**Hand-over: chemical circulation pump for wet benches**

I visited a builder of wafer wet benches. They need an air-driven bellows pump to circulate acids, alkalis and slurry through a filter. It goes under the bench, where splashes and acid fumes reach it.

**Duty**
- 20 L/min at no more than 120 cycles a minute, because their air valve wears out faster above that.
- Must still pump against 0.4 MPa when fed with 0.5 MPa of air.
- Flow through the filter may dip at each reversal, but not stop for half a cycle.
- Liquids: HF, HCl, sulphuric acid, peroxide and ammonia, at 5 to 100 °C. They may touch no metal and no bare rubber.
- Peroxide gives off gas. It must leave with the liquid, not gather until pumping stops.

**Fitting the bench**
- Four M8 bolts on 346 x 105 mm, already drilled.
- 3/4 inch PFA tube, 19 x 16 mm: supply from the front, delivery at the top.
- Clean dry air through two 10 x 8 mm hoses. Their five-port valve feeds one and vents the other.
- Their 24 V driver reverses the air on a signal from each end of the stroke, and stops on a leak signal. The pump must give both.
- Room for the body, without tube and hose fittings: 510 long, 150 deep, 240 mm high.
- No more than 14 kg, as one technician lifts it in.

**Service**
- Seals that wear on the air side must be changeable without opening the liquid side.

**Business**
- 600 pumps a year.
- A premium product: purity and life come before price, though cost still counts.
- The maker is a fluoropolymer machining shop with a clean assembly room. Its budget covers only a few simple tools, and one fitter builds each pump with hand tools.

**Design reasoning**

**What the duty demands**

20 L/min at 120 cycles is 167 mL a cycle. The worst mechanical load is a stop at full air pressure with no pressure in the liquid. Heat is the other load: PTFE grows and creeps, and the joints must follow it.

**Design decisions**

1. **Two bellows, each returning the other.** A single bellows with a long stroke could fit the length, but it delivers nothing on its return and needs a return spring. With the 13 mm stroke used here it would need 128 cm² and a barrel about 161 mm across, over the 150 mm allowed. Two bellows on a common axis deliver in turn and suit the two air hoses. Air surrounds each bellows and liquid fills it.

2. **Bellows size.** The folds run from 80 to 110 mm diameter, so the effective diameter is about 95 mm and the area 7,088 mm². Over 13 mm that gives 92 mL, and 2 x 92 x 120 = 22.1 L/min. The travel between stops is 20 mm; the rest is room to reverse. Walls are 1.5 mm thick.

3. **The link runs outside the liquid.** A rod straight through the head would be shorter, but only 11 mm is free between the valve cases. An 11 mm PTFE rod under 3.4 kN would see 36 MPa, about three times its yield, and it would need a sliding seal in the liquid. Instead each bellows pulls on a 16 mm stainless shaft that passes out through its end wall. A link plate at each end joins the shafts to two 12 mm rods above and below the barrels.

4. **The linkage carries a full stop.** Thrust is 0.5 MPa x (7,088 - 201) mm² = 3.4 kN.
   - The M10 shaft end sees 3,443 / 58 = 59 MPa, against about 205 MPa yield.
   - The 12 mm steel link plate bends at its centre hole: 1,721 N x 75 mm / 660 mm³ = 196 MPa, against 355 MPa yield.
   - Each link rod carries 1.7 kN and would buckle at about 14 kN.
   - The hub of the stretched bellows' shaft plate strikes the housing first, while the other bellows' floor is still 5 mm from its valve cases.

5. **One head holds all four valves and both ports.** It is PTFE, 129 mm across and 34 mm wide at the rim. Suction valves sit low and discharge valves high. Ports in the discharge case draw from about 34 mm above the axis, so gas goes first. The port tubes are fused into thin necks in the head, which leaves no seal there.

6. **One valve case and one poppet serve both directions.** For suction the poppet closes on the head; turned round, it closes on the end of the case. Tubes and seats are 16 mm, so 22 L/min runs at 1.8 m/s. The springs are slotted PTFE sleeves, since metal is barred.

7. **Clamping that follows creep.** Air on the 123 mm seal circle pushes the ends apart with 0.5 x 11,880 = 5.9 kN. Four M8 tie rods clamp with 9.2 kN. With plain nuts each rod would stretch only about 0.07 mm, and the head could creep by more than that. Six disc springs under every nut give 1.8 mm of travel a rod; after 0.4 mm of creep about 7.3 kN remains. The discs are spring-hard 301.

8. **Seals that let the PTFE move.** From 20 to 100 °C the head's spigot grows about 1.1 mm in diameter. Its 4 mm O-ring therefore seals radially across a 3.3 mm gap. Each bellows collar screws onto the head over a PFA-encapsulated O-ring squeezed 20%, and a lip in the barrel clamps the collar. Collar and rim share the 9.2 kN at about 3.4 MPa.

9. **Aluminium outside, coated.** Barrels are 6061 with a 7 mm wall. Stainless barrels of the same size would add 3.2 kg and take the pump past 14 kg. A baked fluoropolymer coat resists the fumes, and PFA sleeves cover the tie rods.

10. **Each end housing is one casting.** It combines end wall, shaft guide, feet and a hood round the link plate. Milled from solid it would start as a 5.8 kg block and end mostly as chips. One pattern serves both ends; machining makes it right or left. With the cover and link plate off, the shaft seal can be reached from outside.

11. **Signals.** An M8 inductive switch in each hood sees the link plate 3.5 mm before the stop. Two leak electrodes reach into each air room, 3 mm above its lowest line, and are bridged if a bellows splits.

12. **An air kit in the box.** It isn't in the model yet. When the driver stops, one air room stays under pressure. A 24 V dump valve therefore goes ahead of the five-port valve and vents whenever its current is off. Pumps for benches that run hot also get a regulator that locks, ahead of the dump valve. Both valves exhaust into a PFA catch pot, vented to the bench's fume extraction, since a split can send hot acid through either. The suction valve opens under about 0.3 m of liquid, so a higher tank would drain through the split and overfill the pot. Both air hoses therefore climb above the tank's level on their way to the five-port valve. The pot hangs above that level too, or a hose once filled would siphon the tank into it.

**How each family is made at 600 a year**

- **Head, bellows, valve cases, poppets, springs:** turned from PTFE, with milling or drilling where needed. Moulds for these shapes would not pay. Threads and seal faces are cut in one chucking; the folds need round corners and a mouth wide enough for the boring bar.
- **Housings:** sand cast in A356, then machined. They need draft, fillets and stock on fitting faces.
- **Barrels, guard tubes, shafts, rods:** turned from tube or bar, with lead-ins for the seals.
- **Shaft plates and bushes:** turned.
- **Half rings, retainers, brackets, link plates:** laser cut from plate; precise or tapped holes are drilled.
- **Covers:** injection moulded in PP, one tool for both ends.
- **Gaskets:** cut with a steel-rule die.
- **Port tubes and sleeves:** sawn from extruded PFA.
- **Bought:** O-rings, shaft seals, circlips, disc springs, fasteners, switches, leak sensors, glands, PFA tube and hose fittings, and the air kit.

**Order of assembly**

1. Weld the port tubes into the head and wash it.
2. Load poppets and springs, and screw in the four cases.
3. Lay in the seals, screw on the bellows and leak test.
4. Fit shafts to their plates, and bolt the plates to the bellows through the half rings.
5. Fit out both housings on the bench, with the switches set to a gauge.
6. Slide on the barrels, the right housing, the guard tubes with their bushes pressed in, and the left housing.
7. Fit sleeves and tie rods. Level the feet and tighten crosswise until each spring stack is 6.6 mm high.
8. Fit link rods, link plates and shaft nuts.
9. Fit gaskets, covers and fittings, and test on pure water.

**Check against the brief**

| Target | Verdict |
|---|---|
| 20 L/min at 120 cycles | 22.1 L/min swept; slip and switch tolerance to be tested |
| Pump against 0.4 MPa | Not yet shown cold: (3,443 - 195 N to flex the bellows) / 7,088 = 0.46 MPa at stall, but the 413 N above 0.4 MPa must cover friction, flow losses and back pressure of the vented air, all still to be measured; missed on benches that run hot, where the air stays turned down for cold liquid too |
| Flow on both half cycles | Met for liquid without gas, as the bellows deliver in turn; a dip remains at reversal |
| No metal or bare rubber wetted | Met; PTFE and PFA only |
| 5 to 100 °C | Missed at full air pressure when hot, see below |
| Gas leaves | Missed against 0.4 MPa: an estimated 20 to 25 mL stays in the tops of the folds; from 0.5 to 0.1 MPa absolute it swells fivefold, which takes 80 to 100 mL of a 92 mL suction stroke |
| M8 bolts on 346 x 105 mm | Met, with 10 mm slots |
| Tube and hose sizes | Met: 19 x 16 mm tube, supply in front and delivery on top; 10 x 8 mm hoses |
| End and leak signals | Met; to be tested with the driver |
| 510 x 150 x 240 mm | Met: 458 x 129 x 210 mm |
| 14 kg | Met: 11.5 kg |
| Air-side seals changed separately | Met: shaft seals come out through the hoods, while the bellows stay screwed to the head |
| Splashes and fumes | Coat life and the hoods' tightness to be tested |
| Slurry, purity, and life of the bellows | To be tested |
| Few simple tools | Met: one casting pattern, one cover mould, one gasket die |
| Built with hand tools | Met, except that welding the port tubes takes a ring heater |
| Price | Not costed |

**Weak spots, the first of which I can't accept**

- If a switch fails, full air pressure can stand across the folds. I estimate 30 MPa locally, so they yield. Near 100 °C they may buckle at about 0.4 MPa. Air must be turned down for hot liquid and vented when the pump stands. A split could blow hot acid out through the air valve.
- Both air rooms hold pressure briefly at reversal; quick exhaust valves would ease the folds.
- The cap nuts need retightening after heat cycles. The 0.4 mm of creep is assumed; the head's creep at 100 °C must be measured to say how soon.
- The PTFE valve springs will take some set; their remaining force must be tested.

**To do next**

None of this is done yet, and all of it holds up release.

1. Ask the buyer whether their driver can cut the dump valve's current when the pump stands or an end signal is overdue; the brief has it only reverse the air and stop on a leak. The folds' wall or depth must also change until their calculated stress at full pressure stays below yield. Tests must then show that cold folds survive full pressure until the valve vents.
2. Tests of the bellows at 100 °C must set the pressure at which the regulator is locked on benches that run hot. It stays there for cold liquid too.
3. The catch pot still needs a volume. A test with a split bellows must show how much liquid gets through before the leak signal stops the pump and the air is vented.
4. The gas pocket in the folds must shrink until tests show that it can't stop the suction; shallower folds or higher discharge ports have to be worked out.
5. Ask the buyer whether less than 0.4 MPa will do on benches that run hot; thicker folds would cost thrust that the cold pump can hardly spare.

design.py (build123d, millimetres) builds the pieces and their assembly, and ends with product, the parts list, where each made piece names the folder of its shop programs. Its other words: bodies: what moves as one, the first standing still; joins: how the copies of a body hold; joints: a tree, each at 0 in the pose drawn; holds_by: the pair that keeps a setting, or hand, or load; flexible: thin and springy; stops: copies that meet at the end of a range; springs: their two ends; order: each copy with the way it comes from, and how far; show: about six seconds of the product at work; yearly: how many are made in a year; spec: the ratings, loads, sizes and flows of such a product; harnesses: wires and cables with their ends, holds and runs, cut to length. Part 1 of 2:

FILE: design.py
"""Air-driven double-bellows pump, 20 L/min, wetted in PTFE and PFA only.

A piece's own z lies along the pump's axis and points outward; its y points up.
"""
from math import copysign, cos, pi, radians, tan

from build123d import *


# Layout; sizes that end in _AT are measured from the middle of the head
AXIS_HEIGHT, FLANGE_AT = 112, 135
TIE_OFFSET, LINK_OFFSET = 50, 75
LINK_AT, STROKE = 189, 20  # link plates at mid stroke, and travel between the stops

# Pump head and port tubes
HEAD_D, HEAD_W = 129, 34
HEAD_SPIGOT_D, HEAD_SPIGOT_H = 111.4, 5.5
HEAD_SEAL_BORE, HEAD_CORD = 111, 4  # it seals the air radially, squeezed 17%, centres the head and lets it grow
STEP_D, STEP_H = 95, 2  # inner wall of the bellows seal
BOSS_THREAD, BOSS_PITCH, BOSS_H, BOSS_RELIEF_D, RELIEF_W = 85, 1.5, 11, 82.8, 2.5
PILOT_L = 1  # a plain nose starts the collar squarely on its thread
SUCTION, DISCHARGE = (4, -21), (-7, 21)  # valve axes, at the bottom and the top of the chamber
OUTLET_Y = -20
GALLERY_W, GALLERY_REACH, OUTLET_FLOOR = 15, 5, 14  # an undercut leads from the discharge valves to the outlet
PASSAGE_D, SEAT_D = 16, 18
TUBE_D, TUBE_SEAT, TUBE_L, STUB_L = 19, 46, 104, 48  # 3/4 inch PFA tube, 19 x 16
WELD_NECK_D, MOAT_W, MOAT_FLOOR = 22, 2.5, 53  # a ring heater in the moat fuses the thin neck to the tube, on a mandrel
FACE_AT = HEAD_W / 2 + HEAD_SPIGOT_H
STEP_AT, BOSS_AT = FACE_AT + STEP_H, FACE_AT + BOSS_H

# Barrels; each bears on the head's rim, and with its lip on the bellows' collar
BARREL_D, BARREL_BORE = 128, 114
BARREL_L = FLANGE_AT - HEAD_W / 2
MOUTH_BORE, LIP_BORE, LIP_L, NIP = 118, 111, 4, 0.03  # the lip meets first, so that both faces bear about 3.5 MPa
CORD, AIR_SEAL_BORE = 2.5, 118  # face seal on the housing
GROOVE_D, GROOVE_W, GROOVE_H = AIR_SEAL_BORE + CORD, 3.4, 1.9

# Check valves
CASE_D, CASE_PITCH, CASE_BORE = 32, 1.5, 25
CASE_DEPTH, CASE_L, CASE_END_T, CASE_FLATS, CASE_HEX_L = 52, 67, 3, 27, 13
CASE_PORT_D, CASE_PORT_Z = 7, 60
CASE_NOSE_D, CASE_NOSE_L, CASE_THREAD_TO = 30, 7, 20
SOCKET_L, SOCKET_THREAD_L = 16, 13.5  # 9 engage, clear of the tap's lead; the nose seals on the socket's floor
SOCKET_AT = BOSS_AT - SOCKET_L
LIFT = 5
POPPET_D, POPPET_TIP_D, POPPET_NECK_D, POPPET_NECK_L = 24.6, 12, 20, 16
POPPET_FLOOR, WINDOW_D, WINDOW_Z = 6, 9, 11
POCKET_D, POCKET_Z = 21.5, 19
SEAT_Z = (SEAT_D - POPPET_TIP_D) / 2
POPPET_L = SEAT_Z + CASE_DEPTH - LIFT
SPRING_D, STRAND_T, SPRING_GAP, SPRING_STARTS, SPRING_TURNS = 21, 1.6, 4, 3, 2
SPRING_LEAD = SPRING_STARTS * (STRAND_T + SPRING_GAP)
SPRING_L = SPRING_TURNS * SPRING_LEAD + SPRING_GAP + 2 * STRAND_T
SPRING_FITTED = POPPET_L - POCKET_Z + LIFT  # 4.8 under the free length: 0.6 N on a poppet that weighs 0.14 N
SPRING_BITE = SPRING_L - SPRING_FITTED - 0.5  # drawn free: this much of its preload lies in the fixed seat, the rest in the poppet

# Bellows at mid stroke, 15 N/mm: 71 cm2 over 13 mm between the switches gives 92 mL
BELLOWS_D, BELLOWS_BORE = 110, 80
COLLAR_D, COLLAR_T, COLLAR_L, COLLAR_THREAD_L, COLLAR_RELIEF_D = 117, 10, 11, 10.5, 86
WET_CORD, WET_SEAT_D, WET_SEAT_H = 3.5, 104, 2.8  # the bellows seal is squeezed 20% between turned faces
PIN_HOLE_D, PIN_HOLE_L, PIN_HOLES = 5, 4, 4  # for a hook spanner
FOLD_WALL, FOLD_TIP, FOLD_R, FOLDS = 1.5, 2, 2, 11  # the middle fold stays solid as a stiffening ring
OUTER_GAP, INNER_GAP, INNER_R = 1.4, 2, 0.45  # an inner gap ends in two radii and a flat as wide as its blade
FOLD_PITCH = 2 * FOLD_WALL + OUTER_GAP + INNER_GAP
ROOT_D, CREST_BORE = BELLOWS_BORE + 2 * FOLD_TIP, BELLOWS_D - 2 * FOLD_TIP
CRESTS = [COLLAR_L + INNER_GAP / 2 + k * FOLD_PITCH for k in range(FOLDS)]
INNER_GAPS = [z for k, z in enumerate(CRESTS) if k != FOLDS // 2]
OUTER_GAPS = [z + FOLD_PITCH / 2 for z in CRESTS[:-1]]
FLOOR_Z = CRESTS[-1] + INNER_GAP / 2
NECK_Z, NECK_W, BOTTOM_D, BOTTOM_T = FLOOR_Z + FOLD_WALL, 6.5, 104, 6
BELLOWS_L = NECK_Z + NECK_W + BOTTOM_T
CENTRE_D, CENTRE_L = 22.1, 2.5  # the shaft's head centres the bottom, whose rim and bolt holes have room to grow at 100 C
BOLT_CIRCLE, BOTTOM_HOLE = 94, 5
RING_BORE, RING_T, RING_GAP = 85, 5, 1
DISC_D, DISC_T, RECESS_D, HUB_D, HUB_BORE, HUB_SEAT_D = 110, 5, 105.2, 36, 16.1, 23
DISC_AT = FACE_AT + BELLOWS_L
SPIGOT_D, SPIGOT_H = 113.8, 2.5  # the housing's spigot is the end wall of the air room
HUB_AT = FLANGE_AT - SPIGOT_H - STROKE / 2
HUB_H = HUB_AT - DISC_AT

# Shafts and linkage
SHAFT_D, SHAFT_L, SHAFT_HEAD_D, SHAFT_HEAD_T, SHAFT_NOSE_L = 16, LINK_AT - DISC_AT, 22, 3, 2
SHAFT_CLIP_D, SHAFT_CLIP_T, SHAFT_GROOVE_W = 15.2, 1, 1.1  # DIN 471 for a 16 shaft
LEAD_IN_D, LEAD_IN_L = 14.5, 2.5  # the cone that enters the seal
TAIL_D, TAIL_L, TAIL_THREAD_L = 10, 25, 15
TIP_Z = SHAFT_L + TAIL_L
KEY_FLATS, KEY_L, KEY_PILOT_D, KEY_PILOT_L = 5, 5, 5.1, 7  # a hexagon key holds the shaft while its nut is turned
LINK_T, LINK_W, LINK_END_W = 12, 38, 16
LINK_ROD_D, LINK_TAP_L = 12, 15

# End housings; z counts from the flange's inner face
DRAFT, STOCK, SOLE_STOCK, CAST_R = 1.5, 2, 3.5, 3
FLANGE_W, FLANGE_T, FLANGE_CORNER = 128, 15, 13
HOOD_W, HOOD_H, HOOD_L, HOOD_WALL = 59, 191, 78, 4
FOOT_L, FOOT_T = 51, 6
ARCH_W, ARCH_H = 72, 10
SLOT_W, SLOTS_LONG, SLOTS_ACROSS = 10, 346, 105  # for four M8 anchor bolts
SLOT_Z = SLOTS_LONG / 2 - FLANGE_AT
SCREW_INSET, SCREW_Y, SCREW_BOSS_D, COVER_TAP_L = 4.5, 35, 8, 11
SPOT_D, SPOT_Z = 19, FLANGE_T - 1.5
AIR_THREAD, AIR_PITCH, AIR_TAP_L = 13.16, 1.337, 11  # Rc 1/4, ISO 7-1; the tap's 1:16 taper is drawn plain
AIR_Z, AIR_BOSS_D, AIR_SPOT_D, AIR_FACE = 13, 23, 20, 61.5
AIR_DRILL_D, AIR_DRILL_L, DUCT_D, DUCT_X = 11.1, 21, 8, 45
PAD_W, PAD_H, PAD_Z, PAD_SCREW_Y, PAD_TAP_L = 32, 52, 20, 18, 10
BUSH_D, BUSH_BORE, BUSH_L, BUSH_SEAT_Z, SHAFT_HOLE = 26, 16.2, 12.5, 14, 17
BUSH_PRESS = 0.08  # oversize of all bushes, which closes their bores by 0.1
CLIP_D, CLIP_T, CLIP_GROOVE_W = 27.2, 1.2, 1.3  # DIN 472 for a 26 bore
SEAL_SEAT_D, SEAL_SEAT_L = 23.5, 3.2  # ISO 7425-2 for a 16 rod
PACKING_D, PACKING_L, BACKING_CORD = 19, 3, 2.65
GUARD_D, GUARD_BORE, GUARD_SEAT_D, GUARD_SEAT_L, LINK_HOLE = 20, 16, 20.3, 11, 14
GUARD_MOUTH_D = 23
GUARD_CORD, GUARD_GROOVE_D, GUARD_GROOVE_W, GUARD_GROOVE_Z = 1.5, 22.4, 2, 4  # O-rings seal and grip the tubes
ROD_BUSH_D, ROD_BUSH_BORE, ROD_BUSH_L = 17, 12.5, 8  # in the tubes' ends; these keep the linkage from turning
END_PLAY = 1.5  # guard tubes and rod sleeves stay free of the tie rods' load as the head creeps
GUARD_L = 2 * (FLANGE_AT + GUARD_SEAT_L) - END_PLAY
GLAND_Y, GLAND_Z, GLAND_FACE, GLAND_THREAD, GLAND_L = -69, 28, 28.5, 12, 22
CABLE_D, CABLE_Y, LEAD_D, LEAD_Y = 3.5, 1.4, 2, -2.1  # the two holes of the gland's insert
LEAK_Y, LEAK_SPOT_D, LEAK_HOLE, LEAK_HEAD_L = -53.5, 14, 5, 8  # the electrodes lie 3 over the barrel's lowest line
LEAK_THREAD, LEAK_PITCH, LEAK_TAP_L, LEAK_DRILL_D, LEAK_DRILL_L = 9.73, 0.907, 8.5, 8.2, 10.5  # Rc 1/8, ISO 7-1, likewise

# Seal retainer, and the proximity switch on a bracket whose screws lie clear of the link plate
RETAINER_T, RETAINER_W, RETAINER_H, RETAINER_R = 2, 28, 50, 8
BRACKET_T, BRACKET_W, LEDGE_X, LEDGE_W, LEDGE_Z, LEDGE_TAP_L = 2, 13, 16.5, 11, 28, 9
SWITCH_Y, SWITCH_D, SWITCH_L, SWITCH_THREAD_L, SWITCH_HOLE = 55, 8, 25, 18, 8.5
SWITCH_CAP_D, SWITCH_CAP_L, SWITCH_NUT_T = 6.5, 5, 4
SWITCH_RANGE, SWITCH_GAP = 6, 2.5  # the link plate's distance as the air reverses, and at the stop
SWITCH_AT = LINK_AT - STROKE / 2 - SWITCH_GAP
REVERSAL = STROKE / 2 + SWITCH_GAP - SWITCH_RANGE

# End covers and tie rods
COVER_H, COVER_WALL, COVER_RIM, COVER_LIP, COVER_ROUND, COVER_DRAFT, NOTCH_W = 15, 2.5, 3, 2, 5, 4, 10
GASKET_T, GASKET_FITTED, GASKET_LIP, GASKET_EYE_D = 1.5, 1, 1, 11
COVER_AT = FLANGE_AT + HOOD_L + GASKET_FITTED
TIE_D, TIE_L, TIE_THREAD_L, WASHER_D, WASHER_T = 8, 327, 12, 18, 1.6
# Three pairs of disc springs under each nut, tightened from 7.5 to 6.6 high, give 2.3 kN a rod with 1.8 of travel:
# 9.2 kN against 5.9 kN of air load, and 7.3 kN once the head has crept by 0.4
STACK_BORE, PAIR_T, PAIR_DISH = 8.2, 2, 0.2
STACK_H = 3 * (PAIR_T + PAIR_DISH)
SLEEVE_D, SLEEVE_BORE, SLEEVE_L = 10, 8.4, 2 * FLANGE_AT - END_PLAY

# Clearance and core holes by thread size, and the drilled length under a tap
CLEARANCE, CORE, TAP_ROOM = {4: 4.5, 6: 6.6, 8: 9, 10: 10.5}, {4: 3.3, 6: 5}, 3
LOCK_D, LOCK_T = {4: 7.6, 6: 11.8}, {4: 0.9, 6: 1.6}  # spring washers, DIN 127

# Bought tube fittings
UNION_D, UNION_PITCH, UNION_FLATS, UNION_HEX_L = 32, 2, 38, 14
UNION_STOP, ELBOW_STOP, TUBE_SOCKET_L, UNION_THREAD_L = 5, 17, 25, 20
UNION_LEG, ELBOW_LEG = UNION_STOP + TUBE_SOCKET_L, ELBOW_STOP + TUBE_SOCKET_L
ELBOW_W, ELBOW_BLOCK, ELBOW_POST_D, ELBOW_R = 31, 21, 25, 2
FERRULE_D, FERRULE_BORE, FERRULE_L = 22, 18.9, 3
UNION_NUT_FLATS, UNION_NUT_L, UNION_NUT_LIP, UNION_NUT_BORE = 41, 22, 3, 20
HOSE_D, HOSE_BORE, AIR_BORE, AIR_HEX_L, AIR_FITTING_L, AIR_NUT_THREAD = 10, 8, 7, 9, 23, 16
AIR_NUT_FLATS, AIR_NUT_L, AIR_NUT_LIP = 22, 16, 4
AIR_MOUTH = AIR_FACE + AIR_FITTING_L + AIR_NUT_LIP

BASE = (Align.CENTER, Align.CENTER, Align.MIN)
TIE_PLACES = [(x, y) for x in (-TIE_OFFSET, TIE_OFFSET) for y in (-TIE_OFFSET, TIE_OFFSET)]
LINK_PLACES = [(0, LINK_OFFSET), (0, -LINK_OFFSET)]
PAD_PLACES = [(0, PAD_SCREW_Y), (0, -PAD_SCREW_Y)]
LEDGE_PLACES = [(LEDGE_X, SWITCH_Y), (-LEDGE_X, SWITCH_Y)]
SWITCH_PLACE, LEAK_PLACE = [(0, SWITCH_Y)], [(0, LEAK_Y)]
BOLT_PLACES = [(p.position.X, p.position.Y) for p in PolarLocations(BOLT_CIRCLE / 2, 6, 30)]
SIDE_SCREWS = [(s * (HOOD_W / 2 - SCREW_INSET), y) for s in (-1, 1) for y in (-SCREW_Y, SCREW_Y)]
END_SCREWS = [(0, s * (HOOD_H / 2 - SCREW_INSET)) for s in (-1, 1)]
COVER_PLACES = SIDE_SCREWS + END_SCREWS

# Turned outlines as (diameter, z)
HEAD_HALF = [(BOSS_RELIEF_D, BOSS_AT), (BOSS_RELIEF_D, BOSS_AT - PILOT_L), (BOSS_THREAD, BOSS_AT - PILOT_L - 0.6),
             (BOSS_THREAD, STEP_AT), (STEP_D - 0.6, STEP_AT), (STEP_D, STEP_AT - 0.3), (STEP_D, FACE_AT),
             (HEAD_SPIGOT_D - 0.6, FACE_AT), (HEAD_SPIGOT_D, FACE_AT - 0.3), (HEAD_SPIGOT_D, HEAD_W / 2), (HEAD_D, HEAD_W / 2)]
LIP_Z = HEAD_SPIGOT_H + COLLAR_T - NIP
BARREL_INSIDE = [(BARREL_BORE + 1, BARREL_L), (BARREL_BORE, BARREL_L - 0.5), (BARREL_BORE, LIP_Z + LIP_L + 3), (LIP_BORE, LIP_Z + LIP_L)]
BARREL_MOUTH = [(MOUTH_BORE + 1.4, 0), (MOUTH_BORE, 1.2), (MOUTH_BORE, LIP_Z), (LIP_BORE + 0.4, LIP_Z), (LIP_BORE, LIP_Z + 0.2)]
GUARD_END = [(GUARD_D - 1, GUARD_L / 2), (GUARD_D, GUARD_L / 2 - 1.5)]
CASE_OUTSIDE = [(CASE_NOSE_D, 0), (CASE_NOSE_D, CASE_NOSE_L), (CASE_D, CASE_NOSE_L + 1), (CASE_D, CASE_L)]
CASE_INSIDE = [(CASE_BORE, 0), (CASE_BORE, CASE_DEPTH), (SEAT_D, CASE_DEPTH), (PASSAGE_D, CASE_DEPTH + 1)]
POPPET_OUTSIDE = [(POPPET_TIP_D, 0), (POPPET_NECK_D, (POPPET_NECK_D - POPPET_TIP_D) / 2), (POPPET_NECK_D, POPPET_NECK_L),
                  (POPPET_D - 1, POPPET_NECK_L), (POPPET_D, POPPET_NECK_L + 0.5), (POPPET_D, POPPET_L)]
BELLOWS_OUTSIDE = [(BOTTOM_D, BELLOWS_L), (BOTTOM_D, NECK_Z + NECK_W), (ROOT_D, NECK_Z + NECK_W), (ROOT_D, NECK_Z),
                   (BELLOWS_D, NECK_Z), (BELLOWS_D, COLLAR_T), (COLLAR_D, COLLAR_T), (COLLAR_D, 0)]
BELLOWS_INSIDE = [(WET_SEAT_D, 0), (WET_SEAT_D, WET_SEAT_H), (BOSS_THREAD, WET_SEAT_H), (BOSS_THREAD, CRESTS[0]),
                  (BELLOWS_BORE, CRESTS[0]), (BELLOWS_BORE, FLOOR_Z)]
DISC_OUTSIDE = [(HUB_D - 1, HUB_H), (HUB_D, HUB_H - 0.5), (HUB_D, DISC_T), (DISC_D - 1, DISC_T), (DISC_D, DISC_T - 0.5),
                (DISC_D, -BOTTOM_T)]
HUB_INSIDE = [(HUB_BORE + 1, SHAFT_HEAD_T), (HUB_BORE, SHAFT_HEAD_T + 0.5), (HUB_BORE, HUB_H)]
SHAFT_TAIL = [(TAIL_D - 2, TIP_Z), (TAIL_D, TIP_Z - 1), (TAIL_D, SHAFT_L), (LEAD_IN_D, SHAFT_L)]


def turned(outline, mode=Mode.ADD):
    """Revolves a closed outline of (diameter, z) about z."""
    with BuildSketch(Plane.XZ) as section:
        Polygon(*[(d / 2, z) for d, z in outline], align=None)
    revolve(section.sketch, Axis.Z, mode=mode)


def rounds(d, z0, z1, at=((0, 0),), bore=0, plane=Plane.XY, mode=Mode.ADD):
    """Cylinders, or rings with a bore, from z0 to z1 above a plane."""
    with BuildSketch(plane.offset(z0)) as circles:
        with Locations(*at):
            Circle(d / 2)
            if bore:
                Circle(bore / 2, mode=Mode.SUBTRACT)
    extrude(circles.sketch, z1 - z0, dir=plane.z_dir, mode=mode)


def holes(d, z0, z1, at=((0, 0),), bore=0, plane=Plane.XY):
    """Round holes, or ring grooves with a bore."""
    rounds(d, z0, z1, at, bore, plane, Mode.SUBTRACT)


def tapped(d, mouth, length, at=((0, 0),)):
    """Blind tapped holes from z = mouth toward z = 0, with the core hole drilled deeper."""
    holes(d, mouth, mouth - copysign(length, mouth), at)
    holes(CORE[d], mouth, mouth - copysign(length + TAP_ROOM, mouth), at)


def hexagon(flats, z0, z1):
    """A hexagon with chamfered corners, as the first feature of a piece."""
    corners, edge = flats / cos(radians(30)), flats / 16
    with BuildSketch(Plane.XY.offset(z0)) as outline:
        RegularPolygon(corners / 2, 6)
    turned([(0, z0), (0.95 * flats, z0), (corners + 0.1, z0 + edge), (corners + 0.1, z1 - edge), (0.95 * flats, z1), (0, z1)])
    extrude(outline.sketch, z1 - z0, mode=Mode.INTERSECT)


def key_socket(flats, mouth, depth):
    with BuildSketch(Plane.XY.offset(mouth)) as socket:
        RegularPolygon(flats / 2, 6, major_radius=False)
    extrude(socket.sketch, -depth, mode=Mode.SUBTRACT)


def radial_holes(d, count, radius, z, depth):
    """Evenly spaced holes from that radius toward the axis."""
    for place in PolarLocations(radius, count):
        holes(d, -depth, 1, plane=Plane(place.position + Vector(0, 0, z), z_dir=place.position))


def make_pump_head():
    with BuildPart() as head:
        turned([(0, 0), (0, BOSS_AT), *HEAD_HALF, (HEAD_D, 0)])
        holes(BOSS_THREAD, STEP_AT, STEP_AT + RELIEF_W, bore=BOSS_RELIEF_D)
        holes(CASE_D - CASE_PITCH, SOCKET_AT, BOSS_AT, [SUCTION, DISCHARGE])
        holes(CASE_D, BOSS_AT - SOCKET_THREAD_L, BOSS_AT, [SUCTION, DISCHARGE])
        holes(PASSAGE_D, 0, SOCKET_AT, [DISCHARGE])
        with Locations((*SUCTION, SOCKET_AT)):
            CounterSinkHole(PASSAGE_D / 2, SEAT_D / 2, SOCKET_AT, 90)
        mirror(about=Plane.XY)
        with BuildSketch():
            with Locations((DISCHARGE[0] - GALLERY_REACH / 2, DISCHARGE[1])):
                SlotCenterToCenter(GALLERY_REACH, GALLERY_W)
        extrude(amount=PASSAGE_D / 2, both=True, mode=Mode.SUBTRACT)
        inlet, outlet = Plane((0, SUCTION[1], 0), z_dir=(-1, 0, 0)), Plane((OUTLET_Y, 0, 0), z_dir=(0, 1, 0))
        for port, floor in ((inlet, -SUCTION[0]), (outlet, OUTLET_FLOOR)):
            holes(PASSAGE_D, floor, TUBE_SEAT, plane=port)
            holes(TUBE_D, TUBE_SEAT, HEAD_D / 2, plane=port)
            holes(WELD_NECK_D + 2 * MOAT_W, MOAT_FLOOR, HEAD_D / 2, bore=WELD_NECK_D, plane=port)
    return head.part


def make_tube(d, bore, length):
    """Port tubes, sleeves, bushes, seal rings and washers."""
    with BuildPart() as tube:
        rounds(d, 0, length, bore=bore)
    return tube.part


def make_barrel():
    with BuildPart() as barrel:
        turned([*BARREL_INSIDE, *reversed(BARREL_MOUTH), (BARREL_D, 0), (BARREL_D, BARREL_L)])
    return barrel.part


def make_guard_tube():
    with BuildPart() as tube:
        turned([*GUARD_END, (GUARD_D, 0), (GUARD_BORE, 0), (GUARD_BORE, GUARD_L / 2)])
        holes(ROD_BUSH_D, GUARD_L / 2 - ROD_BUSH_L, GUARD_L / 2)
        mirror(about=Plane.XY)
    return tube.part


def make_valve_case():
    """One case serves both valves. Each flat of its hexagon has a port, so that one always draws gas from the chamber's top."""
    with BuildPart() as case:
        turned([(0, 0), *CASE_OUTSIDE, (0, CASE_L)])
        with BuildSketch(Plane.XY.offset(CASE_L)):
            Circle(CASE_D)
            RegularPolygon(CASE_FLATS / 2, 6, major_radius=False, rotation=30, mode=Mode.SUBTRACT)
        extrude(amount=-CASE_HEX_L, mode=Mode.SUBTRACT)
        turned([(0, 0), *CASE_INSIDE, (PASSAGE_D, CASE_L - CASE_END_T), (0, CASE_L - CASE_END_T)], Mode.SUBTRACT)
        radial_holes(CASE_PORT_D, 6, CASE_FLATS / 2, CASE_PORT_Z, CASE_FLATS / 3)
    return case.part


def make_poppet():
    """Liquid passes round the cone, in at four windows and out through the spring; the skirt guides and limits the lift."""
    with BuildPart() as poppet:
        turned([(0, 0), *POPPET_OUTSIDE, (0, POPPET_L)])
        holes(PASSAGE_D, POPPET_FLOOR, POPPET_L)
        holes(POCKET_D, POCKET_Z, POPPET_L)
        for plane in (Plane.XZ, Plane.YZ):
            holes(WINDOW_D, -POPPET_D, POPPET_D, [(0, WINDOW_Z)], plane=plane)
    return poppet.part


def make_valve_spring():
    """Three thin PTFE strands between two closed, flat end rings, which push the poppet squarely; at its free length."""
    with BuildPart() as one_turn:
        with BuildLine():
            Helix(SPRING_LEAD, SPRING_LEAD, SPRING_D / 2)
        with BuildSketch(Plane.XZ):
            with Locations((PASSAGE_D / 2 - 0.5, 0)):
                Rectangle((SPRING_D - PASSAGE_D) / 2 + 1, SPRING_GAP, align=Align.MIN)
        sweep(is_frenet=True)
    with BuildPart() as spring:
        rounds(SPRING_D, 0, SPRING_L, bore=PASSAGE_D)
        for turn in range(SPRING_TURNS):
            with Locations((0, 0, STRAND_T + turn * SPRING_LEAD)), PolarLocations(0, SPRING_STARTS):
                add(one_turn.part, mode=Mode.SUBTRACT)
    return spring.part


def make_bellows():
    """The collar screws down on its seal, and the barrel's lip keeps it there; all corners of the folds are round."""
    with BuildPart() as bellows:
        with BuildSketch(Plane.XZ) as section:
            Polygon(*[(d / 2, z) for d, z in BELLOWS_OUTSIDE + BELLOWS_INSIDE], (0, FLOOR_Z), (0, BELLOWS_L), align=None)
            fillet(section.vertices().sort_by_distance((ROOT_D / 2, NECK_Z))[0], OUTER_GAP / 2)
            with Locations(*[(0, z) for z in INNER_GAPS]):
                RectangleRounded(CREST_BORE, INNER_GAP, INNER_R, mode=Mode.SUBTRACT)
            with Locations(*[(BELLOWS_D / 2, z) for z in OUTER_GAPS]):
                SlotOverall(BELLOWS_D - ROOT_D, OUTER_GAP, mode=Mode.SUBTRACT)
            fillet([v for v in section.vertices() if round(2 * v.X, 2) in (BELLOWS_BORE, BELLOWS_D) and v.Y > COLLAR_L], FOLD_R)
        revolve(axis=Axis.Z)
        holes(COLLAR_RELIEF_D, COLLAR_THREAD_L, COLLAR_L)
        holes(CENTRE_D, BELLOWS_L - CENTRE_L, BELLOWS_L)
        holes(BOTTOM_HOLE, BELLOWS_L - BOTTOM_T, BELLOWS_L, BOLT_PLACES)
        radial_holes(PIN_HOLE_D, PIN_HOLES, COLLAR_D / 2, COLLAR_T / 2, PIN_HOLE_L)
    return bellows.part


def make_half_ring():
    with BuildPart() as ring:
        rounds(DISC_D, 0, RING_T, bore=RING_BORE)
        split(bisect_by=Plane.ZX.offset(RING_GAP / 2))
        holes(4, 0, RING_T, BOLT_PLACES[:3])
    return ring.part


def make_shaft_plate():
    """Its rim meets the half rings so that the PTFE flange isn't crushed."""
    with BuildPart() as plate:
        turned([*DISC_OUTSIDE, (RECESS_D, -BOTTOM_T), (RECESS_D, 0), (HUB_SEAT_D, 0), (HUB_SEAT_D, SHAFT_HEAD_T), *HUB_INSIDE])
        holes(CLEARANCE[4], 0, DISC_T, BOLT_PLACES)
    return plate.part


def make_pump_shaft():
    """It works in tension: its head pulls on the shaft plate, and a circlip keeps the plate against the head."""
    with BuildPart() as shaft:
        turned([(0, TIP_Z), *SHAFT_TAIL, (SHAFT_D, SHAFT_L - LEAD_IN_L), (SHAFT_D, 0), (0, 0)])
        rounds(SHAFT_HEAD_D, -SHAFT_NOSE_L, SHAFT_HEAD_T)
        holes(SHAFT_D, HUB_H, HUB_H + SHAFT_GROOVE_W, bore=SHAFT_CLIP_D)
        holes(KEY_PILOT_D, TIP_Z - KEY_PILOT_L, TIP_Z)
        key_socket(KEY_FLATS, TIP_Z, KEY_L)
    return shaft.part


def make_link_plate():
    with BuildPart() as plate:
        with BuildSketch() as outline:
            with BuildLine():
                Polyline((LINK_END_W / 2, -LINK_OFFSET), (LINK_W / 2, 0), (LINK_END_W / 2, LINK_OFFSET))
                mirror(about=Plane.YZ)
                for s in (1, -1):
                    ThreePointArc((LINK_END_W / 2, s * LINK_OFFSET), (0, s * (LINK_OFFSET + LINK_END_W / 2)), (-LINK_END_W / 2, s * LINK_OFFSET))
            make_face()
        extrude(outline.sketch, LINK_T, dir=(0, 0, 1))
        holes(CLEARANCE[TAIL_D], 0, LINK_T)
        holes(CLEARANCE[6], 0, LINK_T, LINK_PLACES)
    return plate.part


def make_link_rod():
    with BuildPart() as rod:
        rounds(LINK_ROD_D, -LINK_AT, LINK_AT)
        chamfer(rod.edges().filter_by(GeomType.CIRCLE), 0.5)
        for s in (1, -1):
            tapped(6, s * LINK_AT, LINK_TAP_L)
    return rod.part


def make_tie_rod():
    with BuildPart() as rod:
        rounds(TIE_D, -TIE_L / 2, TIE_L / 2)
        chamfer(rod.edges().filter_by(GeomType.CIRCLE), 1)
    return rod.part


def housing_casting():
    """One casting serves both ends, with stock on flange face, spigot, pad, ledges, rim and soles."""
    half, sole, rim = FLANGE_W / 2, -AXIS_HEIGHT - SOLE_STOCK, HOOD_L + STOCK
    parting, flare = Plane.XY.offset(-STOCK), 2 * rim * tan(radians(DRAFT))
    with BuildPart() as casting:
        # Flange with its feet and the bosses of the air port
        with BuildSketch(Plane.YZ) as side:
            Polygon((half, -STOCK), (half, FLANGE_T), (FOOT_T + 1 - AXIS_HEIGHT, FLANGE_T),
                    (FOOT_T - AXIS_HEIGHT, FOOT_L), (sole, FOOT_L), (sole, -STOCK), align=None)
            with Locations((0, AIR_Z)):
                Circle(AIR_BOSS_D / 2)
            fillet([v for v in side.vertices() if abs(v.Y - FLANGE_T) < 0.01 and v.X < half - 1], CAST_R)
        extrude(amount=half, both=True)
        with BuildSketch(parting) as flange:
            Polygon((-half, sole), (half, sole), (half, half), (-half, half), align=None)
            chamfer(flange.vertices().group_by(Axis.Y)[-1], FLANGE_CORNER)
            fillet(flange.vertices().filter_by_position(Axis.Y, 0, FLANGE_W), 2 * CAST_R)
            with Locations((0, -AXIS_HEIGHT)):
                RectangleRounded(ARCH_W, 2 * ARCH_H, CAST_R, mode=Mode.SUBTRACT)
        extrude(amount=FOOT_L + STOCK, taper=DRAFT, mode=Mode.INTERSECT)
        # Hood round the link plate
        with BuildSketch(parting):
            SlotOverall(HOOD_H + flare, HOOD_W + flare, rotation=90)
        extrude(amount=rim + STOCK, taper=DRAFT)
        root = casting.edges().filter_by_position(Axis.Z, FLANGE_T - 0.01, AIR_Z + AIR_BOSS_D)
        fillet([e for e in root if all(abs(v.X) < (HOOD_W + flare) / 2 and v.Z < FOOT_L for v in e.vertices())], CAST_R)
        with BuildSketch(Plane((0, 0, rim), x_dir=(1, 0, 0), z_dir=(0, 0, -1))) as pocket:
            SlotOverall(HOOD_H - 2 * HOOD_WALL, HOOD_W - 2 * HOOD_WALL, rotation=90)
            with Locations(*COVER_PLACES):
                Circle(SCREW_BOSS_D / 2, mode=Mode.SUBTRACT)
            fillet(pocket.vertices(Select.LAST), 4)
        extrude(amount=rim - FLANGE_T, taper=DRAFT, mode=Mode.SUBTRACT)
        # Ledges of the switch bracket
        with BuildSketch(Plane.XY.offset(LEDGE_Z + STOCK)):
            with Locations(*[(copysign(LEDGE_X + LEDGE_W / 3, x), y) for x, y in LEDGE_PLACES]):
                RectangleRounded(5 * LEDGE_W / 3, LEDGE_W, CAST_R)
        extrude(amount=FLANGE_T - LEDGE_Z - STOCK, taper=-DRAFT)
        fillet([e for e in casting.edges(Select.NEW) if e.bounding_box().size.Z > STOCK], 2.5)
        fillet(casting.faces().filter_by(Plane.XY).sort_by_distance((0, 0, FLANGE_T))[0].edges(), 2)
        # Pad of the shaft seal, and spigot of the barrel
        with BuildSketch(Plane.XY.offset(FLANGE_T)):
            SlotOverall(PAD_H, PAD_W, rotation=90)
        extrude(amount=PAD_Z + STOCK - FLANGE_T, taper=2 * DRAFT)
        fillet(casting.edges(Select.LAST).group_by(Axis.Z)[0], CAST_R)
        with BuildSketch(Plane((0, 0, -STOCK), z_dir=(0, 0, -1))):
            Circle(SPIGOT_D / 2 + STOCK)
        extrude(amount=SPIGOT_H, taper=2 * DRAFT)
    return casting.part


def make_housing(front):
    """front: the sign of x on the side that has the air port and the gland."""
    edge = Plane((0, 0, 0), x_dir=(0, front, 0), z_dir=(front, 0, 0))
    air, gland = [(0, AIR_Z)], [(front * GLAND_Y, GLAND_Z)]
    casting = housing_casting()
    with BuildPart() as housing:
        add(casting)
        # Faces
        split(bisect_by=Plane.XY.offset(HOOD_L), keep=Keep.BOTTOM)
        split(bisect_by=Plane.XY.offset(-SPIGOT_H))
        split(bisect_by=Plane.ZX.offset(-AXIS_HEIGHT))
        holes(3 * FLANGE_W, -SPIGOT_H, 0, bore=SPIGOT_D)
        with Locations((0, 0, PAD_Z)):
            Box(PAD_W, PAD_H, STOCK, align=BASE, mode=Mode.SUBTRACT)
        holes(GROOVE_D + GROOVE_W, 0, GROOVE_H, bore=GROOVE_D - GROOVE_W)
        # Shaft guide and seal
        holes(SHAFT_HOLE, -SPIGOT_H, PAD_Z)
        holes(BUSH_D, -SPIGOT_H, BUSH_SEAT_Z)
        holes(CLIP_D, 0, CLIP_GROOVE_W)
        holes(SEAL_SEAT_D, PAD_Z - SEAL_SEAT_L, PAD_Z)
        tapped(4, PAD_Z, PAD_TAP_L, PAD_PLACES)
        # Switch bracket
        holes(LEAK_SPOT_D, LEDGE_Z, LEDGE_Z + STOCK, LEDGE_PLACES)
        tapped(4, LEDGE_Z, LEDGE_TAP_L, LEDGE_PLACES)
        # Rods, guard tubes and cover screws
        holes(CLEARANCE[TIE_D], 0, FLANGE_T, TIE_PLACES)
        holes(SPOT_D, SPOT_Z, FLANGE_T, TIE_PLACES)
        holes(LINK_HOLE, 0, FLANGE_T, LINK_PLACES)
        with Locations(*[Location(place) * Rot(180, 0, 0) for place in LINK_PLACES]):
            CounterSinkHole(GUARD_SEAT_D / 2, GUARD_MOUTH_D / 2, GUARD_SEAT_L, 90)
        holes(GUARD_GROOVE_D, GUARD_GROOVE_Z, GUARD_GROOVE_Z + GUARD_GROOVE_W, LINK_PLACES)
        tapped(4, HOOD_L, COVER_TAP_L, COVER_PLACES)
        # Air port, cable gland and leak sensor
        holes(AIR_SPOT_D, AIR_FACE, FLANGE_W, air, plane=edge)
        holes(AIR_THREAD, AIR_FACE - AIR_TAP_L, AIR_FACE, air, plane=edge)
        holes(AIR_DRILL_D, AIR_FACE - AIR_DRILL_L, AIR_FACE, air, plane=edge)
        holes(DUCT_D, -SPIGOT_H, AIR_Z, [(front * DUCT_X, 0)])
        holes(SPOT_D, GLAND_FACE, FLANGE_W, gland, plane=edge)
        holes(GLAND_THREAD, GLAND_FACE - GLAND_THREAD, GLAND_FACE, gland, plane=edge)
        holes(LEAK_SPOT_D, SPOT_Z, PAD_Z, LEAK_PLACE)
        holes(LEAK_THREAD, SPOT_Z - LEAK_TAP_L, SPOT_Z, LEAK_PLACE)
        holes(LEAK_DRILL_D, SPOT_Z - LEAK_DRILL_L, SPOT_Z, LEAK_PLACE)
        holes(LEAK_HOLE, -SPIGOT_H, SPOT_Z, LEAK_PLACE)
        # Anchor slots, open toward the ends of the pump
        with BuildSketch(Plane.XZ.offset(AXIS_HEIGHT)):
            for x in (-SLOTS_ACROSS / 2, SLOTS_ACROSS / 2):
                SlotCenterPoint((x, FOOT_L), (x, SLOT_Z), SLOT_W)
        extrude(amount=-2 * FOOT_T, mode=Mode.SUBTRACT)
    return housing.part


def make_seal_retainer():
    with BuildPart() as retainer:
        with BuildSketch():
            RectangleRounded(RETAINER_W, RETAINER_H, RETAINER_R)
        extrude(amount=RETAINER_T)
        holes(SHAFT_HOLE, 0, RETAINER_T)
        holes(CLEARANCE[4], 0, RETAINER_T, PAD_PLACES)
    return retainer.part


def make_switch_bracket():
    with BuildPart() as bracket:
        with BuildSketch():
            SlotCenterToCenter(2 * LEDGE_X, BRACKET_W)
        extrude(amount=BRACKET_T)
        holes(SWITCH_HOLE, 0, BRACKET_T)
        holes(CLEARANCE[4], 0, BRACKET_T, [(x, 0) for x, _ in LEDGE_PLACES])
    return bracket.part


def make_cover_gasket():
    with BuildPart() as gasket:
        with BuildSketch():
            SlotOverall(HOOD_H + 2 * GASKET_LIP, HOOD_W + 2 * GASKET_LIP, rotation=90)
        extrude(amount=GASKET_T)
        with BuildSketch() as window:
            SlotOverall(HOOD_H - 2 * HOOD_WALL, HOOD_W - 2 * HOOD_WALL, rotation=90)
            with Locations(*COVER_PLACES):
                Circle(GASKET_EYE_D / 2, mode=Mode.SUBTRACT)
            fillet(window.vertices(Select.LAST), 2)
        extrude(amount=GASKET_T, mode=Mode.SUBTRACT)
        holes(CLEARANCE[4], 0, GASKET_T, COVER_PLACES)
    return gasket.part


def cover_dome(inset):
    """The cover's crown with a notch at each screw; inset by the wall it is the hollow."""
    with BuildPart() as dome:
        with BuildSketch():
            SlotOverall(HOOD_H + 1 - 2 * inset, HOOD_W + 1 - 2 * inset, rotation=90)
        extrude(amount=COVER_H - inset, taper=COVER_DRAFT)
        fillet(dome.edges().group_by(Axis.Z)[-1], COVER_ROUND - inset)
        with BuildSketch():
            for x, y in COVER_PLACES:
                outward = (x + copysign(NOTCH_W, x), y) if x else (0, y + copysign(NOTCH_W, y))
                SlotCenterPoint(outward, (x, y), NOTCH_W + 2 * inset)
        extrude(amount=COVER_H, taper=-DRAFT, mode=Mode.SUBTRACT)
        fillet([e for e in dome.edges(Select.NEW) if e.center().Z > 1], 0.7)
    return dome.part


def cover_outside():
    crown = cover_dome(0)
    with BuildPart() as outside:
        with BuildSketch():
            SlotOverall(HOOD_H + 2 * COVER_LIP, HOOD_W + 2 * COVER_LIP, rotation=90)
        extrude(amount=COVER_RIM, taper=DRAFT)
        fillet(outside.edges().group_by(Axis.Z)[-1], 0.8)
        add(crown)
        ledge = outside.faces().filter_by(Plane.XY).sort_by(Axis.Z)[1]
        fillet(ledge.inner_wires()[0].edges(), 0.7)
    return outside.part


def make_end_cover():
    outside, hollow = cover_outside(), cover_dome(COVER_WALL)
    with BuildPart() as cover:
        add(outside)
        add(hollow, mode=Mode.SUBTRACT)
        holes(CLEARANCE[4], 0, COVER_RIM, COVER_PLACES)
    return cover.part


# Bought parts

def make_cap_screw(d, length):
    head, key = {4: (7, 3), 6: (10, 5)}[d]
    with BuildPart() as screw:
        turned([(0, -length), (d, -length), (d, 0), (head, 0), (head, 0.9 * d), (0.9 * head, d), (0, d)])
        key_socket(key, d, 0.55 * d)
    return screw.part


def make_plate_screw():
    with BuildPart() as screw:
        turned([(0, -16), (4, -16), (4, 0), (7.6, 0), (7.6, 2.2), (0, 2.2)])
        fillet(screw.edges().group_by(Axis.Z)[-1], 2)
        key_socket(2.5, 2.2, 1.3)
    return screw.part


def make_cover_screw():
    with BuildPart() as screw:
        turned([(0, -12), (4, -12), (4, 0), (8, 0), (8, 3.1), (0, 3.1)])
        fillet(screw.edges().group_by(Axis.Z)[-1], 1.7)
        with Locations((0, 0, 1.3)):
            Box(4.4, 1, 2, align=BASE, mode=Mode.SUBTRACT)
            Box(1, 4.4, 2, align=BASE, mode=Mode.SUBTRACT)
    return screw.part


def make_nut(flats, *bores):
    """Plain nuts and those of tube fittings; bores are (diameter, depth), and the last goes through."""
    with BuildPart() as nut:
        hexagon(flats, 0, bores[-1][1])
        for d, depth in bores:
            holes(d, 0, depth)
    return nut.part


def make_cap_nut():
    with BuildPart() as nut:
        hexagon(13, 0, 6.4)
        rounds(12.3, 6.4, 16)
        fillet(nut.edges().group_by(Axis.Z)[-1], 6)
        holes(TIE_D, 0, 9.6)
    return nut.part


def make_shaft_nut():
    with BuildPart() as nut:
        hexagon(16, 0, 8.4)
        turned([(0, 8.4), (15, 8.4), (12.8, 11.4), (0, 11.4)])
        holes(TAIL_D, 0, 11.4)
    return nut.part


def make_spring_washer(d):
    return make_tube(LOCK_D[d], d + 0.1, LOCK_T[d])  # pressed flat, without its slit


def make_disc_springs():
    """Three nested pairs in series, as tightened; the lowest bears with its rim."""
    a, b, c = [k * (PAIR_T + PAIR_DISH) for k in (1, 2, 3)]
    with BuildPart() as stack:
        turned([(WASHER_D, 0), (WASHER_D - 1, 0), (STACK_BORE, PAIR_DISH),
                (STACK_BORE, b - PAIR_DISH), (WASHER_D - 1, b), (STACK_BORE, b + PAIR_DISH),
                (STACK_BORE, c), (STACK_BORE + 1, c), (WASHER_D, c - PAIR_DISH),
                (WASHER_D, a + PAIR_DISH), (STACK_BORE + 1, a), (WASHER_D, a - PAIR_DISH)])
    return stack.part


def make_o_ring(bore, cord):
    with BuildPart() as ring:
        Torus((bore + cord) / 2, cord / 2)
    return ring.part


def make_circlip(groove_d, thickness, width, lug):
    """Width and lug count outward from the groove's floor, so they are negative in a bore."""
    with BuildPart() as clip:
        turned([(groove_d, 0), (groove_d + 2 * width, 0), (groove_d + 2 * width, thickness), (groove_d, thickness)])
        eyes = PolarLocations((groove_d + lug) / 2, 2, -15, 30, endpoint=True).local_locations
        rounds(abs(lug) - 0.1, 0, thickness, eyes)
        holes(0.45 * abs(lug), 0, thickness, eyes)
        with Locations((groove_d / 2, 0)):
            Box(groove_d, 1, thickness, align=BASE, mode=Mode.SUBTRACT)
    return clip.part


def make_cable_gland():
    with BuildPart() as gland:
        hexagon(15, 0, 3.5)
        rounds(GLAND_THREAD, -8, 5.5)
        rounds(16.7, 5.5, GLAND_L)
        fillet(gland.edges().group_by(Axis.Z)[-1], 3)
        for d, y in ((CABLE_D, CABLE_Y), (LEAD_D, LEAD_Y)):
            holes(d, -8, GLAND_L, [(0, y)])
    return gland.part


def make_proximity_switch():
    """Sensing face at z = 0; the lead leaves sideways at the back."""
    with BuildPart() as switch:
        rounds(SWITCH_CAP_D, -SWITCH_CAP_L, 0)
        rounds(SWITCH_D, -SWITCH_THREAD_L, -SWITCH_CAP_L)
        with Locations((0, 0, -SWITCH_L)):
            Box(SWITCH_D, SWITCH_D, SWITCH_L - SWITCH_THREAD_L, align=BASE)
    return switch.part


def make_leak_sensor():
    with BuildPart() as sensor:
        hexagon(11, 0, LEAK_HEAD_L)
        rounds(LEAK_THREAD, 2 - LEAK_TAP_L, 0)
        rounds(1, -SPOT_Z - SPIGOT_H - 2, 0, [(-1.2, 0), (1.2, 0)])
    return sensor.part


def make_air_fitting():
    with BuildPart() as fitting:
        hexagon(17, 0, AIR_HEX_L)
        rounds(AIR_THREAD, 2 - AIR_TAP_L, 0)
        rounds(AIR_NUT_THREAD, 0, AIR_FITTING_L)
        holes(AIR_BORE, -AIR_TAP_L, AIR_FITTING_L)
    return fitting.part


def make_union():
    with BuildPart() as union:
        hexagon(UNION_FLATS, -UNION_HEX_L / 2, UNION_HEX_L / 2)
        rounds(UNION_D, -UNION_LEG, UNION_LEG)
        holes(PASSAGE_D, -UNION_LEG, UNION_LEG)
        for s in (1, -1):
            holes(TUBE_D, s * UNION_STOP, s * UNION_LEG)
    return union.part


def make_elbow():
    """Its legs point along -z and -y."""
    legs = [Plane((0, 0, 0), z_dir=(0, 0, -1)), Plane.XZ]
    with BuildPart() as elbow:
        Box(ELBOW_W, ELBOW_BLOCK, ELBOW_BLOCK)
        fillet(elbow.edges(), ELBOW_R)
        Cylinder(ELBOW_POST_D / 2, ELBOW_POST_D)
        for leg in legs:
            rounds(UNION_D, ELBOW_BLOCK / 3, ELBOW_LEG, plane=leg)
        for leg in legs:
            holes(PASSAGE_D, -PASSAGE_D / 2 - 0.5, ELBOW_LEG, plane=leg)
            holes(TUBE_D, ELBOW_STOP, ELBOW_LEG, plane=leg)
    return elbow.part


# Places; side is 1 at the right end and -1 at the left, and the right end's copies come first

SIDES = (1, -1)
FLIP = Rot(180, 0, 0)
TO_FRONT = Rot(90, 0, 0)
INLET_Z = AXIS_HEIGHT + SUCTION[1]
UNION_Y = -TUBE_SEAT - TUBE_L - UNION_STOP
ELBOW_Z = AXIS_HEIGHT + TUBE_SEAT + TUBE_L + ELBOW_STOP
NUT_OVERLAP = UNION_NUT_L - UNION_NUT_LIP - FERRULE_L
BRACKET_AT = FLANGE_AT + LEDGE_Z


def end(side, at=0, x=0, y=0):
    """A place at that distance from the middle of the head, with z outward and y up."""
    return Plane((0, 0, AXIS_HEIGHT), x_dir=(0, side, 0), z_dir=(side, 0, 0)).location * Pos(x, y, at)


def both(at, places=((0, 0),)):
    """Mirrored places at both ends; x counts toward the back of the pump."""
    return [end(side, at, side * x, y) for side in SIDES for x, y in places]


def front(at, y, out):
    """Places at both ends with z toward the front."""
    return [Pos(side * at, -out, AXIS_HEIGHT + y) * TO_FRONT for side in SIDES]


if __name__ == "__main__":
    head, barrel, bellows = make_pump_head(), make_barrel(), make_bellows()
    case, poppet, spring = make_valve_case(), make_poppet(), make_valve_spring()
    half_ring, shaft_plate, shaft = make_half_ring(), make_shaft_plate(), make_pump_shaft()
    link_plate, link_rod, tie_rod = make_link_plate(), make_link_rod(), make_tie_rod()
    retainer, bracket = make_seal_retainer(), make_switch_bracket()
    cover, gasket = make_end_cover(), make_cover_gasket()
    port_tube, stub = make_tube(TUBE_D, PASSAGE_D, TUBE_L), make_tube(TUBE_D, PASSAGE_D, STUB_L)
    guard, sleeve = make_guard_tube(), make_tube(SLEEVE_D, SLEEVE_BORE, SLEEVE_L)
    bush, packing = make_tube(BUSH_D + BUSH_PRESS, BUSH_BORE, BUSH_L), make_tube(PACKING_D, SHAFT_D, PACKING_L)
    rod_bush = make_tube(ROD_BUSH_D + BUSH_PRESS, ROD_BUSH_BORE, ROD_BUSH_L)
    air_seal, backing_ring = make_o_ring(AIR_SEAL_BORE, CORD), make_o_ring(PACKING_D, BACKING_CORD)
    head_seal, bellows_seal = make_o_ring(HEAD_SEAL_BORE, HEAD_CORD), make_o_ring(STEP_D, WET_CORD)
    guard_seal = make_o_ring(GUARD_D, GUARD_CORD)
    circlip, shaft_clip = make_circlip(CLIP_D, CLIP_T, -2.8, -4.5), make_circlip(SHAFT_CLIP_D, SHAFT_CLIP_T, 2.2, 3.7)
    plate_screw, retainer_screw, link_bolt = make_plate_screw(), make_cap_screw(4, 10), make_cap_screw(6, 25)
    cover_screw, cap_nut, disc_springs = make_cover_screw(), make_cap_nut(), make_disc_springs()
    washer, spring_washer = make_tube(WASHER_D, 8.4, WASHER_T), {d: make_spring_washer(d) for d in LOCK_D}
    shaft_nut, switch_nut = make_shaft_nut(), make_nut(13, (SWITCH_D, SWITCH_NUT_T))
    gland, switch, leak_sensor = make_cable_gland(), make_proximity_switch(), make_leak_sensor()
    air_fitting = make_air_fitting()
    air_nut = make_nut(AIR_NUT_FLATS, (AIR_NUT_THREAD, AIR_NUT_L - AIR_NUT_LIP), (HOSE_D + 0.3, AIR_NUT_L))
    union_nut = make_nut(UNION_NUT_FLATS, (UNION_D, NUT_OVERLAP), (FERRULE_D, NUT_OVERLAP + FERRULE_L), (UNION_NUT_BORE, UNION_NUT_L))
    ferrule = make_tube(FERRULE_D, FERRULE_BORE, FERRULE_L)
    at_union, at_elbow = Pos(0, UNION_Y, INLET_Z) * TO_FRONT, Pos(0, OUTLET_Y, ELBOW_Z)
    mouths = [at_union * way * Pos(0, 0, UNION_LEG) for way in (FLIP, Rot())] + [at_elbow * way * Pos(0, 0, ELBOW_LEG) for way in (FLIP, TO_FRONT)]
    assembly = Compound(children=[
        end(1) * head,  # Pump head-1
        Pos(0, -TUBE_SEAT, INLET_Z) * TO_FRONT * port_tube,  # Port tube-1
        Pos(0, OUTLET_Y, AXIS_HEIGHT + TUBE_SEAT) * port_tube,  # Port tube-2
        *[p * case for p in both(SOCKET_AT, [SUCTION]) + both(SOCKET_AT, [DISCHARGE])],  # Valve case
        *[p * poppet for p in both(SOCKET_AT - SEAT_Z, [SUCTION])],  # Poppet
        *[p * FLIP * poppet for p in both(SOCKET_AT + CASE_DEPTH + SEAT_Z, [DISCHARGE])],  # Poppet
        *[p * FLIP * spring for p in both(SOCKET_AT + CASE_DEPTH + SPRING_BITE, [SUCTION])],  # Valve spring
        *[p * spring for p in both(SOCKET_AT - SPRING_BITE, [DISCHARGE])],  # Valve spring
        *[p * head_seal for p in both(FACE_AT - HEAD_SPIGOT_H / 2)],  # Head seal
        *[p * bellows_seal for p in both(FACE_AT + WET_SEAT_H / 2)],  # Bellows seal
        *[p * bellows for p in both(FACE_AT)],  # Bellows
        *[p * Rot(0, 0, a) * half_ring for p in both(DISC_AT - BOTTOM_T - RING_T) for a in (0, 180)],  # Half ring
        *[p * shaft_plate for p in both(DISC_AT)],  # Shaft plate
        *[p * spring_washer[4] for p in both(DISC_AT + DISC_T, BOLT_PLACES)],  # Plate washer
        *[p * plate_screw for p in both(DISC_AT + DISC_T + LOCK_T[4], BOLT_PLACES)],  # Plate screw
        *[p * shaft for p in both(DISC_AT)],  # Pump shaft
        *[p * shaft_clip for p in both(HUB_AT)],  # Shaft circlip
        *[p * barrel for p in both(HEAD_W / 2)],  # Barrel
        *[p * air_seal for p in both(FLANGE_AT + GROOVE_H / 2)],  # Air seal
        end(1, FLANGE_AT) * make_housing(-1),  # Right housing-1
        end(-1, FLANGE_AT) * make_housing(1),  # Left housing-1
        *[p * bush for p in both(FLANGE_AT + BUSH_SEAT_Z - BUSH_L)],  # Guide bush
        *[p * circlip for p in both(FLANGE_AT)],  # Circlip
        *[p * packing for p in both(FLANGE_AT + PAD_Z - PACKING_L)],  # Shaft seal
        *[p * backing_ring for p in both(FLANGE_AT + PAD_Z - SEAL_SEAT_L / 2)],  # Backing ring
        *[p * retainer for p in both(FLANGE_AT + PAD_Z)],  # Seal retainer

        *[p * spring_washer[4] for p in both(FLANGE_AT + PAD_Z + RETAINER_T, PAD_PLACES)],  # Retainer washer
        *[p * retainer_screw for p in both(FLANGE_AT + PAD_Z + RETAINER_T + LOCK_T[4], PAD_PLACES)],  # Retainer screw
        *[p * bracket for p in both(BRACKET_AT, SWITCH_PLACE)],  # Switch bracket
        *[p * spring_washer[4] for p in both(BRACKET_AT + BRACKET_T, LEDGE_PLACES)],  # Retainer washer
        *[p * retainer_screw for p in both(BRACKET_AT + BRACKET_T + LOCK_T[4], LEDGE_PLACES)],  # Retainer screw
        *[p * switch for p in both(SWITCH_AT, SWITCH_PLACE)],  # Proximity switch
        *[p * FLIP * switch_nut for p in both(BRACKET_AT, SWITCH_PLACE)],  # Switch nut
        *[p * switch_nut for p in both(BRACKET_AT + BRACKET_T, SWITCH_PLACE)],  # Switch nut
        *[p * leak_sensor for p in both(FLANGE_AT + SPOT_Z, LEAK_PLACE)],  # Leak sensor
        *[p * gland for p in front(FLANGE_AT + GLAND_Z, GLAND_Y, GLAND_FACE)],  # Cable gland
        *[p * rod_bush for p in both(GUARD_L / 2 - ROD_BUSH_L, LINK_PLACES)],  # Rod bush
        *[end(1, 0, x, y) * guard for x, y in LINK_PLACES],  # Guard tube
        *[p * guard_seal for p in both(FLANGE_AT + GUARD_GROOVE_Z + GUARD_GROOVE_W / 2, LINK_PLACES)],  # Guard seal
        *[end(1, 0, x, y) * tie_rod for x, y in TIE_PLACES],  # Tie rod
        *[end(1, -SLEEVE_L / 2, x, y) * sleeve for x, y in TIE_PLACES],  # Rod sleeve
        *[p * washer for p in both(FLANGE_AT + SPOT_Z, TIE_PLACES)],  # Washer
        *[p * disc_springs for p in both(FLANGE_AT + SPOT_Z + WASHER_T, TIE_PLACES)],  # Spring washer
        *[p * cap_nut for p in both(FLANGE_AT + SPOT_Z + WASHER_T + STACK_H, TIE_PLACES)],  # Cap nut
        *[end(1, 0, x, y) * link_rod for x, y in LINK_PLACES],  # Link rod
        *[p * link_plate for p in both(LINK_AT)],  # Link plate
        *[p * spring_washer[6] for p in both(LINK_AT + LINK_T, LINK_PLACES)],  # Link washer
        *[p * link_bolt for p in both(LINK_AT + LINK_T + LOCK_T[6], LINK_PLACES)],  # Link bolt
        *[p * shaft_nut for p in both(LINK_AT + LINK_T)],  # Shaft nut
        *[p * gasket for p in both(COVER_AT - (GASKET_FITTED + GASKET_T) / 2)],  # Cover gasket
        *[p * cover for p in both(COVER_AT)],  # End cover
        *[p * cover_screw for p in both(COVER_AT + COVER_RIM, COVER_PLACES)],  # Cover screw
